We need a toroidal mains transformer for the 12 V power supplies we build for lighting and amplifier racks: 230 V ±10%, 50 Hz in, and two separate 12 V outputs of 41.7 A each, 1000 VA in all. Customers join the outputs in series or in parallel. Hot and fully loaded at 230 V, each output must stay within 0.6 V of 12 V. Count on 5,000 a year. I'd like to make it for about €90, so no frills. It's a safety isolating transformer to EN 61558-2-6, class II, tested at 4,400 V between mains and outputs, with at least 8 mm of surface path between them.

It goes flat into a closed rack box at 40 °C. The ring has to fit a 220 mm circle around its bolt and stay under 75 mm tall; loose leads can use the space above. Keep it below 9.5 kg and 75 W of heat, with the windings inside class B (130 °C). The box has an M8 bolt, rubber pads and a 125 mm dished washer whose dish needs a 70 mm hole. It also supplies slow fuses (5 A mains, 45 A per output) and a soft start, 10 ohm bridged after 0.1 s. Mains terminals take 2.5 mm². Each output pole has two bridged 6 mm² clamps. Give us 180 mm of free lead, and expect fitters to pull on any one with 50 N.

We're an ordinary transformer shop: lamination stacking, varnish and potting tanks, toroidal and bobbin winders, taping machines, crimping and soldering benches, and a test bay. Outside we can get moulding, stamping, machining, castings, die-cut parts, cores and cable.

# The design

**What the duty asks**

Full output plus losses draws about 1,064 / 230 = 4.6 A from the mains. The hard cases are 253 V, when the core comes nearest to saturation; full load at 40 °C, when the copper is hottest; and the place where mains wires pass out through the insulation. Outputs that may be paralleled need exactly equal turns, or current circulates between them.

**Decisions**

1. **Put the windings over each other.** Giving mains and outputs half the ring each would separate them simply. But 350 mains turns of 1.4 mm wire on half the hole need four layers, and the loose coupling would make the voltage sag. So the primary covers the ring, film goes over it, and the outputs go on top.

2. **Core 179 x 103 x 50 mm.** Its section is 38 x 50 = 1,900 mm², about 1,824 mm² of it steel. At 350 turns, 230 / (4.44 x 50 x 350 x 0.001824) = 1.62 T, or 1.79 T at +10%. A 45 mm strip would reach 1.98 T there, about saturation. A 60 mm strip makes the ring 77 mm tall. Running at 1.3 T would add some 1.5 kg of steel and break the mass limit. Grain-oriented strip of 0.3 mm, wound in a ring, carries the flux along its rolling direction with no gap.

3. **Cover the steel with two equal moulded caps.** Taping the bare core costs machine time on every unit and leaves film on sharp strip edges. One mould makes both caps, which serves the cost aim at 10,000 a year. They are 1.2 mm glass-filled PA6. Tape 12 mm wide closes the seam in the hole and outside.

4. **Primary: 350 turns of 1.4 mm wire.** That is 4.6 / 1.54 = 3.0 A/mm². The turns need two layers in the hole and spread to one outside. A 4 mm gap separates the first turn from the last.

5. **Outputs: 19 turns, four wires in hand.** A turn gives 230 / 350 = 0.657 V, so 19 give 12.5 V unloaded. Each output has two 2.8 mm wires: 41.7 / 12.3 = 3.4 A/mm². One wire of equal area would be 4 mm thick and need 2.8 times the bending moment, and a single lead of that area would not suit a 6 mm² clamp. Winding all four together keeps the turns equal. They sit mostly at 3.3 mm pitch in the hole, in one layer. Going down to 1.2 and 2.4 mm wire would raise the heat to about 81 W.

6. **Use the primary's own ends as mains leads.** Flexible leads would add two joints at the most sensitive place in the insulation, and cost more. The ends run in coloured class B tubing.

7. **Give each output wire its own flexible lead.** That makes eight AWG10 leads, two per pole, to match the paired clamps; each carries 20.8 A. Their insulation is cross-linked polyethylene for 150 °C. PVC costs less, but its 105 °C leaves almost no margin over the estimated 104 °C, and the windings may reach 130 °C. They are soldered to the wires in barrels on the outer wall, in the sector that the output turns leave almost free. A 48 mm belt of tape holds each lead over 17 to 30 mm, so that a pull does not go straight to the joint.

**Getting the mains wires out safely**

Eight layers of 0.05 mm polyester separate the windings: 4,400 V over 0.4 mm is 11 kV/mm. The film must part where the two primary ends come out, through an 8 x 6 mm opening low on the outer wall. A barrier of adhesive tape, 38 mm wide there, covers it. From the opening to the barrier's nearer edge is 10.7 mm. The ends run up under the barrier into a PVC sleeve, pressed flat to 3.8 mm so that it adds little to the diameter.

**How each piece is made**

- Core: slit strip wound on a mandrel, end laps spot welded, then annealed. This asks for an even build and a strip width in 5 mm steps.
- Caps: injection moulded, with 1° of draft, even walls and rounded edges for the wire.
- Primary: shuttle winder, which needs an open hole.
- Main insulation and outer wrap: ring taping machine.
- Seam tapes, barrier and belt: wound on by hand, so the seam tapes and barrier are wider than the bare need.
- Outputs: heavy-wire toroidal winder. Bends on the ring are 3.4 mm inside, over one wire diameter; the hand-bent tails at the 0 V ends have two diameters.
- Labels: printed and die-cut with round corners.
- Bought: splice barrels, polyester shrink tube, PVC sleeving, tubing, leads and bolt caps.

The winder takes each coil's outline as one closed body. So thin webs cross the free sectors, and the air between output wires is drawn filled; neither is copper.

**Order of assembly**

1. Lay the core in one cap, push on the other, tape both seams.
2. Wind the primary and thread tubing over its ends.
3. Wrap the main insulation, parting it round the ends.
4. Thread on the black sleeve and tape on the barrier.
5. Wind all four output wires together; strip and tin the ends.
6. Solder and sleeve one splice at a time while it stands off the ring, then lay it on the wall.
7. Wind the belt, stick on the rating label, wind the clear outer wrap.
8. Test ratio, polarity, losses and withstand voltage; add the stickers and pack the bolt cap with the unit.

**Check against the brief**

- Output voltage: met by calculation. Hot, the secondary drops 41.7 A x 7.7 mΩ = 0.32 V, the primary 4.6 A x 1.02 Ω / 18.4 = 0.26 V and the leads 0.04 V, leaving 11.9 V.
- Heat: met by calculation, 64 W at 230 V and rated current. Copper and leads give about 52 W, the steel 7.5 W; the rest allows for joints and tails. At 253 V the steel's share would have to more than double to reach 75 W.
- Class B: to be tested. 64 W over about 0.1 m² at 10 W/m²K is a 64 K rise, so about 104 °C.
- Class B in a lasting slight overload: missed. At 1.2 times rated current the copper, hotter still, resists 9% more and the heat is 56.5 x 1.44 x 1.09 + 7.5 = 96 W, so about 136 °C, and the 5 A and 45 A fuses let such currents, 5.5 A and 50 A, run on.
- Mains sleeve beside windings at 130 °C: missed, its PVC is rated at 105 °C.
- 4,400 V and EN 61558-2-6: to be tested.
- Surface path of 8 mm: met, 10.7 mm at the narrowest. The barrier is placed by hand, so its position must be inspected.
- 220 mm circle: met, 199.4 mm, set by the bulge over the leads.
- Height: met, 67 mm.
- Hole: met, about 84 mm; the 125 mm washer still bears on the ring.
- Mass: met, 8.4 kg.
- Free leads: met, over 200 mm for mains and about 220 mm for outputs.
- Terminals: met, 1.5 mm² solid and 5.3 mm² stranded.
- 50 N pull: to be tested on both kinds of lead.
- 5,000 a year: the processes suit it; winder hours are still to be planned.
- €90: not costed. The single cap mould, the jointless mains leads and leaving out potting serve it; the leads and sleeve for more heat, the bolt cap and the cut-out add to the cost.

Trade-offs I accept, and what must still change:

- The mains sleeve has almost no margin over the estimated 104 °C, so it must change to a material for 150 °C, which costs more. Silicone stands the heat, but the barrier's tape hardly sticks to it. Still to be found by trial is a sleeving, perhaps coated glass fibre, that can be pressed flat with room for both leads and that the tape holds.
- Without the soft start, inrush could reach an estimated 200 to 300 A and melt the mains fuse. With it, the peak stays below 358 / 10 = 36 A, even at 253 V.
- Both leads of a colour must be connected, or one carries 41.7 A. The 45 A fuse lets that pass, so the heat test must also be run with one lead off.
- Bolt and box must never close a loop through the hole: that is a shorted turn. With each unit we pack an insulating push-on cap for the bolt's free end, to keep it off the lid.
- The solid mains leads tolerate little repeated bending. This stays open: how many bends they stand must be tried before release, and the fitters told.
- The unit is replaced, not repaired. The fuses let a slight overload run on, so a thermal cut-out must be joined into the primary, away from the opening; it adds two joints. Still to be worked out are its switching temperature, from the heat test, its room under the main insulation, and how the two joints are insulated.

The model that follows still lacks the cut-out, the sleeve for 150 °C and the bolt cap. Please release nothing for production until all three are in and the heat test, also with one lead off, the 4,400 V and EN 61558-2-6 tests and the 50 N pull have all been passed, and until it has been tried how many bends the mains leads stand.

design.py (build123d, millimetres) builds the pieces and their assembly, and ends with product, the parts list, where each made piece names the folder of its shop programs. Its other words: bodies: what moves as one, the first standing still; joins: how the copies of a body hold; after: joints that move first; flexible: thin and springy; cables: drawn only; order: each copy with the way it comes from, and how far; part_of: the larger machine; in_place: wound, tied or threaded where it sits; yearly: how many are made in a year; spec: the ratings, loads, sizes and flows of such a product; tools: tool points with their payload; harnesses: wires and cables with their ends, holds and runs, cut to length.

FILE: design.py
from collections import namedtuple
from math import cos, degrees, radians, sin, tan

from build123d import *


# Core, its two caps, and the tapes that close the seams between them
core_od, core_id, core_h, strip = 179, 103, 50, 0.3
cap_wall, cap_play, cap_skirt, cap_draft, cap_fillet = 1.2, 0.5, 24.8, 1, 0.5
cap_room = 2.15  # play, wall and draft at the rim
seam_t, seam_w = 0.15, 12
seam_ri, seam_ro = core_id / 2 - cap_room - seam_t, core_od / 2 + cap_room + seam_t

# Primary, drawn as the room that its turns fill: two layers in the hole, which spread to one outside
mains_volts, hertz, primary_amps = 230, 50, 4.6
primary_turns, primary_wire = 350, 1.4  # 0.66 V a turn, 1.62 T, 3.0 A/mm2
build_in, build_out, primary_corner = 3, 1.5, 3
end_gap, end_angle, end_z, end_bend = 4, 114.7, -14, 4  # the gap between first and last turn, and where their two ends leave the outer wall
web_h = 0.5  # the gap runs all round the section; the winder takes only a closed room, so a web crosses it at mid-height
primary_ri, primary_ro, primary_top = seam_ri - build_in, seam_ro + build_out, core_h / 2 + cap_wall + build_in
ring_r, core_build = (core_od + core_id) / 4, (core_od - core_id) / 2

# Layers, outward from the primary. Film builds up to twice as thick in the hole, but is drawn even
insulation, barrier, layer, tape, film, lap_step = 0.4, 0.3, 3, 0.15, 0.2, 0.2
label_t = 0.2
lift = 0.4  # the first and last secondary turn ride over the barrier
over_wires = insulation + layer
mid = primary_top + over_wires + lift + film + lap_step  # height of the ring's middle

# Secondaries: 2 x 12 V under load (11.9 V when hot), 12.5 V open, 3.4 A/mm2. Each has two wires, and the four are wound together
# in spaced groups. No wire crosses another, and each has its own lead at each end.
secondary_turns, secondary_wire, secondary_amps, secondaries, strands = 19, 2.8, 41.7, 2, 2
in_hand, enamelled = secondaries * strands, 2.9
first_group, turn_pitch, fan, skew = 134, 17, 2.4, 2.5  # degrees; fan: from wire to wire on the outer wall; skew: across the top
# For each wire, in their order in a group: the leads at its start and finish; angle and level at which its start turns back up;
# and the angles at which its first turn crosses the outer wall and the hole, and its last turn the hole
wire_ends = [(5, 8, 95.6, -20, 86.8, 87, 59), (6, 7, 98.2, -23.3, 88.7, 98, 63.3),  # SEC2
             (1, 4, 123, -20, 123, 121.5, 68), (2, 3, 125.2, -23.3, 125.2, 125.8, 76)]  # SEC1
tail_bend = 2.5 * enamelled  # two diameters inside
# The winder takes a toroid only as one closed room, like the primary's. So the air between the wires on both walls is drawn
# filled, with a web across the free sector; it is no copper, and the four wires are insulated from each other
room_in, room_out, wound_in, wound_out, web_t = 2.7, 0.8, (121, 93), (130.4, 66.6), 0.1

# Leads: they lie on the outer wall, where no turns are, come out at its shoulder, and are about 220 long from there
lead_r, lead_d, exit_z, exit_room, rise_l = 96.6, 4.6, 25, 0.5, 6  # rise_l: straight above the shoulder
lean = 0.18  # degrees round the ring for each mm down: SEC1's leads and the mains sleeve lie aslant
bare_l, strand_d, strand_lay = 9, 1, 35  # stripped ends: seven strands, twisted by so many degrees
start_z, finish_z = -2, -15  # the 0 V and 12 V splices are staggered
Lead = namedtuple("Lead", "net colour angle lean splice_z bends")  # angle: at the shoulder; bends: the way to its end
output_leads = [Lead(*row) for row in (
    ("SEC1_0V", "black", 102.7, lean, start_z, [(-4, 88, 82), (31, 91, 87), (59, 64, 85), (67, 5, 82), (65, -35, 80), (65, -50, 75)]),
    ("SEC1_0V", "black", 99.2, lean, start_z, [(-6, 95, 77), (33, 94, 82), (64, 65, 81), (75, 25, 74), (62, -29, 74), (58, -52, 74)]),
    ("SEC1_12V", "red", 95.7, lean, finish_z, [(9, 80, 83), (33, 59, 96), (69, 44, 91), (78, 14, 77), (72, -38, 70), (64, -64, 68)]),
    ("SEC1_12V", "red", 92.2, lean, finish_z, [(14, 83, 82), (39, 60, 101), (71, 37, 97), (86, -1, 81), (84, -43, 73), (79, -67, 68)]),
    ("SEC2_0V", "yellow", 84.8, 0, start_z, [(14, 100, 79), (47, 95, 82), (64, 56, 74), (72, -3, 78), (65, -41, 70), (56, -64, 69)]),
    ("SEC2_0V", "yellow", 81.4, 0, start_z, [(18, 88, 81), (45, 61, 91), (63, 28, 89), (76, -14, 87), (70, -55, 75), (63, -82, 74)]),
    ("SEC2_12V", "white", 78, 0, finish_z, [(24, 91, 80), (44, 68, 86), (70, 32, 89), (81, -11, 81), (72, -59, 69), (61, -88, 68)]),
    ("SEC2_12V", "white", 74.6, 0, finish_z, [(30, 68, 87), (43, 46, 92), (62, 13, 92), (74, -33, 89), (71, -74, 80), (63, -96, 73)]))]
splice_d, splice_bore, splice_l = 4.6, 3.1, 12  # wire and lead are soldered into it from its two ends
stripped, shrink_wall, shrink_l = 7, 0.2, 18  # the wire's end is freed of enamel and tinned
taped_z, tape_w = 16, 48  # a belt of tape round the ring holds each lead from its splice to the shoulder

# Mains exit: the primary's ends pass the insulation low on the wall, and run up under the barrier in the sleeve, pressed flat
barrier_plan = [(42, 93), (105, 101), (105, 124), (42, 120)]  # radius, angle
sleeve_angle, sleeve_d, sleeve_wall, sleeve_bends = 108.2, 8, 0.5, [(-1, 82, 90), (13, 79, 95), (50, 78, 95)]
foot_z, flat_w, flat_t, flat_l, neck_l = 4, 10.4, 3.8, 22, 10
pocket_l, root_l, held_l = 20, 10, 7  # below the sleeve: the barrier's pocket, the tubed leads, and from their root to the tape on them
window_w, window_h, window_z = 8, 6, -12  # where the laps of the insulation part
mains_leads = [  # net, colour of its tubing, side in the sleeve, way to its end
    ("L", "brown", 1.5, [(66, 75, 91), (82, 50, 76), (74, 10, 69), (65, -18, 68)]),
    ("N", "blue", -1.5, [(64, 74, 89), (77, 52, 74), (70, 12, 69), (61, -19, 68)])]

# Outer wrap: it dips between the groups, sinks over the barrier and swells over the leads, where the ring is 2.5 mm wider.
# Its lower face is the seat, for a rubber pad and an M8 bolt through the hole, which the installer supplies.
laps_a_turn, gap_laps, film_dip, gap_sink = 5, 16, 0.5, 2.3
shoulder_pull, corner_ease, slant_ease = 4, 0.6, 2.4
swell, swell_ramp = 2.45, 14
swell_span, lift_span, sink_span, label_span = (71, 119), (56, 140), (104, 116), (212, 312)  # angles

# Labels: radius of the face that they stick on, width, height, angle, height above the middle
label_r = primary_ro + over_wires + tape
sticker_r = label_r + label_t + film + lap_step
rating, barcode, test_code = (label_r, 88, 24, 273, 2), (sticker_r, 44, 15, 229, 2), (sticker_r, 10, 9, 305, 11)
label_corner, glue_line = 2, 0.03


def polar(r, angle, z=0):
    return Vector(r * cos(radians(angle)), r * sin(radians(angle)), z)


def on_wall(angle, slant, z, r=lead_r):
    """The point at height z on a line that runs down the outer wall from the shoulder at angle."""
    return polar(r, angle + slant * (exit_z - z), z)


def along_wall(angle, slant, z, r=lead_r):
    """A plane at that point, whose z runs up the line and whose y points away from the ring."""
    place, way = on_wall(angle, slant, z, r), on_wall(angle, slant, z + 1, r) - on_wall(angle, slant, z - 1, r)
    return Plane(place, x_dir=Vector(place.X, place.Y).cross(way), z_dir=way)


def face_z(r, off=0):
    """Height of the ring's sloping face at radius r, off outside the primary."""
    return primary_top - (build_in - build_out) * (r - primary_ri) / (primary_ro - primary_ri) + off


def section(off, angle=0, wall=0, sink=0, dip=0, tight=0, slant=0):
    """The ring's section, off outside the primary. wall moves that side out, sink lowers the top,
    dip draws the outer shoulders in, tight sharpens all corners and slant the lower ones."""
    ri, ro, corner = primary_ri - off, primary_ro + off + wall, primary_corner + off - tight
    with BuildSketch(Plane.XZ.rotated((0, 0, angle)), mode=Mode.PRIVATE) as cut:
        with BuildLine():
            FilletPolyline((ri, -face_z(ri, off)), (ro, -face_z(ro, off)), (ro, face_z(ro, off - sink - dip)), (ri, face_z(ri, off - sink)),
                           radius=[corner - slant, corner - slant + shoulder_pull * dip, corner + shoulder_pull * dip, corner], close=True)
        make_face()
    return cut.sketch.face()


def channel(off):
    """Section of a cap's hollow, grown by off; its floor is z = 0 and it opens downward."""
    half, slope = core_build / 2 + cap_play + off, tan(radians(cap_draft))
    with BuildSketch(Plane.XZ, mode=Mode.PRIVATE) as cut:
        with Locations((ring_r, -cap_skirt)):
            Trapezoid(2 * (half + cap_skirt * slope), cap_skirt + off, 90 - cap_draft, align=(Align.CENTER, Align.MIN))
        fillet(cut.vertices().group_by(Axis.Y)[-1], cap_fillet + off)
    return cut.sketch.face()


def wire(points, bends, d):
    with BuildPart(mode=Mode.PRIVATE) as run:
        with BuildLine():
            FilletPolyline(points, radius=bends)
        with BuildSketch(Plane(points[0], z_dir=points[1] - points[0])):
            Circle(d / 2)
        sweep()
    return run.part


def secondary_wire_run(k):
    """One wire: from its 0 V splice down and back up the outer wall, over the top, down the hole,
    slanting underneath to the next group, and so on to its 12 V splice. Both its ends are bare."""
    first, last, back_angle, back_z, first_outside, first_inside, last_inside = wire_ends[k]
    start, finish, place = output_leads[first - 1], output_leads[last - 1], k - (in_hand - 1) / 2
    groups = [first_group + turn * turn_pitch for turn in range(secondary_turns - 1)]
    outside = [first_outside, *(group + place * fan for group in groups)]
    inside = [first_inside, *(group + skew + place * turn_pitch / in_hand for group in groups[:-1]), last_inside]
    corners = [on_wall(start.angle, start.lean, back_z), polar(lead_r, back_angle, back_z)]
    for turn in range(secondary_turns):
        off = insulation + layer / 2 + (lift if turn in (0, len(groups)) else 0)
        ri, ro = primary_ri - off, primary_ro + off
        corners += [polar(ro, outside[turn], face_z(ro, off)), polar(ri, inside[turn], face_z(ri, off)), polar(ri, inside[turn], -face_z(ri, off)),
                    polar(ro, outside[turn + 1], -face_z(ro, off)) if turn < len(groups) else on_wall(finish.angle, finish.lean, -face_z(ro, off))]
    bends = [tail_bend] * 2 + [primary_corner + insulation + layer / 2] * (len(corners) - 2)
    tips = [Plane(splices[n - 1].origin, z_dir=corner - splices[n - 1].origin) for n, corner in ((first, corners[0]), (last, corners[-1]))]
    with BuildPart(mode=Mode.PRIVATE) as run:
        add(wire([tips[0].offset(stripped).origin, *corners, tips[1].offset(stripped).origin], bends, enamelled))
        with BuildSketch(*tips):
            Circle(secondary_wire / 2)
        extrude(amount=stripped)
    return run.part


def pocket(off, length):
    """The room of the sleeve's flat foot and of the primary's ends, grown by off."""
    with BuildPart(mode=Mode.PRIVATE) as room:
        with BuildSketch(foot.offset(-pocket_l - off)):
            with Locations((0, -flat_t / 3)):
                RectangleRounded(flat_w + 2 * off, 5 * flat_t / 3 + 2 * off, flat_t / 2 + off)
        extrude(amount=pocket_l + off + length)
    return room.part


def make_core():
    with BuildPart() as core:
        Cylinder(core_od / 2, core_h)
        Hole(core_id / 2)
    return core.part


def make_core_cap():
    with BuildPart() as cap:
        revolve(channel(cap_wall))
        revolve(channel(0), mode=Mode.SUBTRACT)
    return cap.part


def make_seam_tape(r):
    with BuildPart() as band:
        Cylinder(r + seam_t, seam_w)
        Hole(r)
    return band.part


def make_primary():
    gap = Plane(polar(ring_r, end_angle), x_dir=polar(1, end_angle))
    with BuildPart() as coil:
        revolve(section(0))
        with BuildSketch(Plane.XZ):
            with Locations((ring_r, 0)):
                RectangleRounded(seam_ro - seam_ri, core_h + 2 * cap_wall, cap_fillet + cap_wall)
        revolve(mode=Mode.SUBTRACT)
        with Locations(*(gap.offset(way * (core_h + web_h) / 2) for way in (1, -1))):
            Box(2 * core_build, end_gap, core_h, mode=Mode.SUBTRACT)
        for way, root in zip((1, -1), mains_roots):  # the ends of the first and last turn
            turn = gap.from_local_coords((primary_ro - build_out / 2 - ring_r, way * (end_gap + build_out) / 2, end_z))
            add(wire([turn, root.offset(-end_bend / 2).origin, root.origin], end_bend, primary_wire))
    return coil.part


def make_insulation():
    with BuildPart() as wrap:
        revolve(section(insulation))
        revolve(section(0), mode=Mode.SUBTRACT)
        with BuildSketch(Plane(polar(primary_ro, end_angle, window_z), x_dir=polar(1, end_angle + 90), z_dir=polar(1, end_angle))):
            RectangleRounded(window_w, window_h, primary_wire)
        extrude(amount=build_out, both=True, mode=Mode.SUBTRACT)
    return wrap.part


def make_mains_sleeve():
    neck = foot.offset(flat_l + neck_l)
    with BuildPart() as tube:
        for off, mode in ((0, Mode.ADD), (sleeve_wall, Mode.SUBTRACT)):
            with BuildSketch(foot.offset(flat_l), mode=Mode.PRIVATE) as flat:
                SlotOverall(flat_w - 2 * off, flat_t - 2 * off)
            with BuildSketch(neck, mode=Mode.PRIVATE) as opened:
                Circle(sleeve_d / 2 - off)
            extrude(flat.sketch, amount=-flat_l, mode=mode)
            loft([flat.sketch, opened.sketch], mode=mode)
            sweep(opened.sketch, path=sleeve_curve, mode=mode)
    return tube.part


def make_barrier():
    with BuildPart() as band:
        revolve(section(insulation + barrier))
        with BuildSketch():
            Polygon([polar(*corner) for corner in barrier_plan], align=None)
        extrude(amount=mid, both=True, mode=Mode.INTERSECT)
        add(pocket(barrier, flat_l - 1))
        add(pocket(glue_line, flat_l + neck_l), mode=Mode.SUBTRACT)
        revolve(section(insulation), mode=Mode.SUBTRACT)
    return band.part


def make_secondaries():
    ri, ro = primary_ri - insulation, primary_ro + insulation
    with BuildPart() as coil:
        Cylinder(ro + barrier + web_t, web_h)
        add(pocket(barrier + web_t, flat_l))
        Cylinder(label_r + swell, web_h, mode=Mode.INTERSECT)
        add(pocket(barrier, flat_l), mode=Mode.SUBTRACT)
        Hole(ro + barrier)
        Cylinder(ri - barrier, web_h)
        Hole(ri - barrier - web_t)
        for r, room, h, (begin, end) in ((ri - layer / 2, layer, web_h, wound_in),
                                         (ri - room_in / 2, room_in, 2 * (face_z(ri) - primary_corner), wound_in),
                                         (ro + room_out / 2, room_out, 2 * (face_z(ro) - primary_corner), wound_out)):
            with BuildSketch(Plane.XZ.rotated((0, 0, begin))):
                with Locations((r, 0)):
                    Rectangle(room, h)
            revolve(revolution_arc=(end - begin) % 360)
        add([secondary_wire_run(k) for k in range(in_hand)])
    return coil.part


def make_splice():
    with BuildPart() as barrel:
        Cylinder(splice_d / 2, splice_l)
        Hole(splice_bore / 2)
    return barrel.part


def make_splice_sleeve():
    with BuildPart() as tube:
        Cylinder(splice_d / 2 + shrink_wall, shrink_l)
        Hole(splice_d / 2)
    return tube.part


def within(angle, span, ramp):
    """1 inside a span of angles, falling to 0 over the ramp at both sides."""
    return min(max(1 - max(span[0] - angle, angle - span[1]) / ramp, 0), 1)


def lap_edges():
    """At each edge of a lap, once round the ring: how far outside the primary the film lies, and the shape of its section."""
    start, pitch, wound = first_group + (skew - turn_pitch) / 2, turn_pitch / laps_a_turn, (secondary_turns - 1) * laps_a_turn
    gap_pitch = (360 - wound * pitch) / gap_laps
    for k in range(wound + gap_laps):
        angle = (start + min(k, wound) * pitch + max(k - wound, 0) * gap_pitch) % 360
        raised, label = within(angle, lift_span, swell_ramp), label_t * within(angle, label_span, pitch)
        dip = film_dip if k % laps_a_turn == 0 and not raised else 0
        rise = (swell - lift) * within(angle, swell_span, swell_ramp)
        yield over_wires + lift * raised, dict(angle=angle, wall=tape + rise + (label or -dip), dip=dip, tight=corner_ease,
                                               sink=gap_sink * within(angle, sink_span, pitch / 2), slant=slant_ease * raised)


def make_splice_tape():
    edges = [(primary_ro + off + lap["wall"] - label_t * within(lap["angle"], label_span, turn_pitch / laps_a_turn), lap["angle"]) for off, lap in lap_edges()]
    with BuildPart() as belt:
        with BuildSketch():
            Polygon([polar(r, angle) for r, angle in edges], align=None)
            Polygon([polar(r - tape, angle) for r, angle in edges], align=None, mode=Mode.SUBTRACT)
        extrude(amount=tape_w / 2, both=True)
    return belt.part


def make_outer_wrap():
    edges, laps = list(lap_edges()), []
    for (off_a, a), (off_b, b) in zip(edges, edges[1:] + edges[:1]):
        with BuildPart() as lap:  # each lap's edge stands proud on the one before
            loft([section(off_a + film + lap_step, **a), section(off_b + film, **b)], ruled=True)
            loft([section(off_a, **a), section(off_b, **b)], ruled=True, mode=Mode.SUBTRACT)
        laps.append(lap.part)
    with BuildPart() as wrap:
        add(laps)
        for left, right in (exits[0], exits[3]), (exits[4], exits[7]):  # the laps cross on the wall and part round each four leads
            with BuildSketch(Plane.XY.offset(exit_z)):
                SlotArc(RadiusArc(*(Vector(end.origin.X, end.origin.Y) for end in (left, right)), lead_r, mode=Mode.PRIVATE), lead_d + exit_room)
            extrude(amount=neck_l, dir=left.z_dir + right.z_dir, mode=Mode.SUBTRACT)
        with BuildSketch(foot.offset(flat_l - 1)):
            RectangleRounded(flat_w + exit_room, sleeve_d - 2 * sleeve_wall, flat_t / 2)
        extrude(amount=neck_l, mode=Mode.SUBTRACT)
    return wrap.part


def make_label(r, w, h, *place):
    """A label as it lies on the ring, facing +x."""
    with BuildPart() as label:
        Cylinder(r + label_t, 2 * h)
        Hole(r)
        with BuildSketch(Plane.YZ):
            RectangleRounded(2 * r * sin(w / 2 / r), h, label_corner)
        extrude(amount=2 * r, mode=Mode.INTERSECT)
    return label.part


def stuck(r, w, h, angle, z):
    """Where a label lies on the outer wall."""
    return Location((0, 0, mid + z), angle)


def curve(start, heading, bends):
    """The way of a lead that sets out along heading; start is measured from the ring's middle, the bends from the floor."""
    bends = [Vector(bend) - middle for bend in bends]
    return Spline(start, *bends, tangents=(heading, (bends[-1] - bends[-2]).normalized()), tangent_scalars=(1, 1))


def points_on(path, side=0, step=6):
    """Points along a way, or beside it as the leads lie in the mains sleeve."""
    count = round(path.length / step)
    return [path @ (k / count) + (path % (k / count)).cross(foot.y_dir).normalized() * side for k in range(count + 1)]


def harness(name, after, conductor, root, hold, points, path, **cover):
    """One wire, from its root through the tape that holds it to its free end."""
    (end, root_at), (held, hold_at) = root, hold
    return {"name": name, "after": after, "wires": [conductor],
            "ends": {"root": {**end, "at": middle + root_at.origin, "out": root_at.z_dir},
                     "end": {"by": "open", "at": middle + path @ 1, "out": -(path % 1)}},
            "holds": {"taped": {**held, "at": middle + hold_at.origin, "along": hold_at.z_dir}},
            "runs": [{"via": ["root", 0, "taped", 0, *(middle + point for point in points + points_on(path)[:-1]), "end"], "dressed": True, **cover}]}


def strand(path, size, r=0, angle=0):
    """One bare wire of a lead's stripped end."""
    end = Plane(middle + path @ 1, z_dir=path % 1)
    a, b = end.from_local_coords(polar(r, angle)), end.from_local_coords(polar(r, angle + strand_lay, bare_l))
    return {"d": size, "finish": "tin", "through": [["ring", place, (b - a).normalized()] for place in (a, b)]}


up, middle = (0, 0, 1), Vector(0, 0, mid)
foot = along_wall(sleeve_angle, lean, foot_z + flat_l / 2, primary_ro + insulation + flat_t / 2).offset(-flat_l / 2)
sleeve_curve = curve(foot.offset(flat_l + neck_l).origin, foot.z_dir, sleeve_bends)
mains_roots = [Plane(foot.from_local_coords((-side, 0, -root_l)), z_dir=foot.z_dir) for _, _, side, _ in mains_leads]
mains_paths = [curve(points_on(sleeve_curve, side)[-1], sleeve_curve % 1, bends) for _, _, side, bends in mains_leads]
splices = [along_wall(lead.angle, lead.lean, lead.splice_z) for lead in output_leads]
exits = [along_wall(lead.angle, lead.lean, exit_z) for lead in output_leads]
output_paths = [curve(place.offset(rise_l).origin, place.z_dir, lead.bends) for lead, place in zip(output_leads, exits)]

if __name__ == "__main__":
    centre, cap = Pos(middle), Pos(0, 0, core_h / 2) * make_core_cap()
    splice, splice_sleeve = make_splice(), make_splice_sleeve()
    assembly = Compound(children=[
        centre * make_core(),  # Core-1
        centre * Rot(180, 0, 0) * cap,  # Core cap-1
        centre * cap,  # Core cap-2
        centre * make_seam_tape(seam_ri),  # Inner seam tape-1
        centre * make_seam_tape(seam_ro - seam_t),  # Outer seam tape-1
        centre * make_primary(),  # Primary-1
        centre * make_insulation(),  # Insulation-1
        centre * make_mains_sleeve(),  # Mains sleeve-1
        centre * make_barrier(),  # Barrier-1
        centre * make_secondaries(),  # Secondaries-1
        *[centre * place.location * splice for place in splices],  # Splice
        *[centre * place.location * splice_sleeve for place in splices],  # Splice sleeve
        centre * make_splice_tape(),  # Splice tape-1
        stuck(*rating) * make_label(*rating),  # Rating label-1
        centre * make_outer_wrap(),  # Outer wrap-1
        stuck(*barcode) * make_label(*barcode),  # Barcode sticker-1
        stuck(*test_code) * make_label(*test_code),  # Test sticker-1
    ])

eight, seams = range(1, len(output_leads) + 1), ["Inner seam tape-1", "Outer seam tape-1"]
product = {
    "name": "Toroidal safety transformer 1000 VA, 230 V to 2 x 12 V",
    "yearly": 5000,
    "pieces": {
        "Core": {"folder": "core", "material": "grain-oriented electrical steel", "finish": "steel"},
        "Core cap": {"folder": "core_cap", "material": "PA6-GF30 V0", "finish": "white plastic"},
        "Inner seam tape": {"folder": "inner_seam_tape", "material": "insulation winding", "finish": "#9aa876 plastic"},
        "Outer seam tape": {"folder": "outer_seam_tape", "material": "insulation winding", "finish": "#9aa876 plastic"},
        "Primary": {"folder": "primary", "material": "copper winding", "finish": "copper"},
        "Insulation": {"folder": "insulation", "material": "insulation winding", "finish": "#b4b7a8 plastic"},
        "Barrier": {"folder": "barrier", "material": "insulation winding", "finish": "#9aa876 plastic"},
        "Secondaries": {"folder": "secondaries", "material": "copper winding", "finish": "#626b79 plastic"},
        "Splice tape": {"folder": "splice_tape", "material": "insulation winding", "finish": "clear"},
        "Outer wrap": {"folder": "outer_wrap", "material": "insulation winding", "finish": "clear"},
        "Rating label": {"folder": "rating_label", "material": "polyester film", "finish": "white plastic"},
        "Barcode sticker": {"folder": "barcode_sticker", "material": "polyester film", "finish": "white plastic"},
        "Test sticker": {"folder": "test_sticker", "material": "polyester film", "finish": "clear"},
        "Splice": {"bought": "solder butt splice 4.6 x 3.1 x 12, tinned copper", "material": "copper", "finish": "tin"},
        "Splice sleeve": {"bought": "polyester heat-shrink tube 5, 135 C", "material": "PET", "finish": "#8d9496 plastic"},
        "Mains sleeve": {"bought": "PVC sleeving 7 x 0.5, 105 C", "material": "PVC", "finish": "black plastic", "flexible": True}},
    "bodies": {"ring": ["Core-1"]},
    "joins": [
        # Wire and plain film are wound tight on what lies under them
        ["Primary-1", "Core cap-1", "linked"], ["Primary-1", "Core cap-2", "linked"], ["Insulation-1", "Primary-1", "linked"],
        ["Secondaries-1", "Insulation-1", "linked"], ["Outer wrap-1", "Secondaries-1", "linked"],
        # Tapes and labels are self-adhesive
        *[[seam, f"Core cap-{k}", "glue"] for seam in seams for k in (1, 2)],
        ["Barrier-1", "Insulation-1", "glue"], ["Mains sleeve-1", "Barrier-1", "glue"],
        ["Splice tape-1", "Secondaries-1", "glue"], *[["Splice tape-1", f"Splice sleeve-{k}", "glue"] for k in eight],
        ["Rating label-1", "Splice tape-1", "glue"], ["Barcode sticker-1", "Outer wrap-1", "glue"], ["Test sticker-1", "Outer wrap-1", "glue"],
        *[[f"Splice-{k}", "Secondaries-1", "solder"] for k in eight],
        *[[f"Splice sleeve-{k}", f"Splice-{k}", "press"] for k in eight]],  # slid down the lead and shrunk on with hot air
    "order": [
        {"put": ["Core cap-1"]},
        {"put": ["Core-1"], "from": up, "travel": core_h},
        {"put": ["Core cap-2"], "from": up, "travel": core_h},
        *[{"put": [name], "in_place": "wound"} for name in (*seams, "Primary-1", "Insulation-1")],
        {"put": ["Mains sleeve-1"], "from": foot.z_dir, "travel": core_h},  # it is threaded over the two leads while straight
        *[{"put": [name], "in_place": "wound"} for name in ("Barrier-1", "Secondaries-1")],
        # One wire end at a time is soldered and sleeved while it still stands off the ring, and then laid on the wall
        *[{"put": [f"{name}-{k}"], "from": place.z_dir, "travel": core_h} for k, place in zip(eight, splices) for name in ("Splice", "Splice sleeve")],
        {"put": ["Splice tape-1"], "in_place": "wound"},
        {"put": ["Rating label-1"], "from": polar(1, rating[3]), "travel": 20},
        {"put": ["Outer wrap-1"], "in_place": "wound"},
        {"put": ["Barcode sticker-1"], "from": polar(1, barcode[3]), "travel": 20},
        {"put": ["Test sticker-1"], "from": polar(1, test_code[3]), "travel": 20}],
    "harnesses": [
        # The mains leads are the primary's own enamelled ends, with no joint, in coloured class B tubing
        *[harness(f"Mains {colour}", "Primary-1", [net, "root.1", "end.1", f"1.5 mm2 enamelled {colour}", primary_amps],
                  ({"on": "Primary-1", "by": "lead"}, root), ({"by": "tape", "on": "Insulation-1", "after": "Insulation-1"}, root.offset(held_l)),
                  [root.offset(root_l + flat_l / 2).origin, root.offset(root_l + flat_l).origin, *points_on(sleeve_curve, side)[:-1]], path, cover=f"{colour} sleeve")
          for (net, colour, side, _), root, path in zip(mains_leads, mains_roots, mains_paths)],
        *[harness(f"Output {k} {lead.colour}", f"Splice-{k}", [lead.net, "root.1", "end.1", f"AWG10 {lead.colour} 600 V XLPE 150 C", secondary_amps / strands],
                  ({"on": f"Splice-{k}", "by": "solder"}, place.offset(splice_l / 2)),
                  ({"by": "tape", "on": "Splice tape-1", "after": "Splice tape-1"}, along_wall(lead.angle, lead.lean, taped_z)), [], path)
          for k, lead, place, path in zip(eight, output_leads, splices, output_paths)]],
    "cables": [
        *[strand(path, primary_wire) for path in mains_paths], *[strand(path, strand_d) for path in output_paths],
        *[strand(path, strand_d, strand_d, angle) for path in output_paths for angle in range(0, 360, 60)]],
    # Class II, with no earth. The equipment that it is built into has the enclosure, an inrush limiter (10 ohm, bridged after 0.1 s)
    # and the slow fuses: 5 A for the mains, 45 A for each output.
    "part_of": "power supply",
    "spec": {"volts": mains_volts, "amps": primary_amps, "hz": hertz, "watts": 1000, "watts_lost": 64, "ka": 0.09, "cooling": "AN",
             "ip": 0, "grams": 8400, "size": [194, None, None], "mates": [["Outer wrap-1", "toroid seat"]],
             "swap": {"pull": up, "grip": "Outer wrap-1", "live": False, "tools": True}},
}
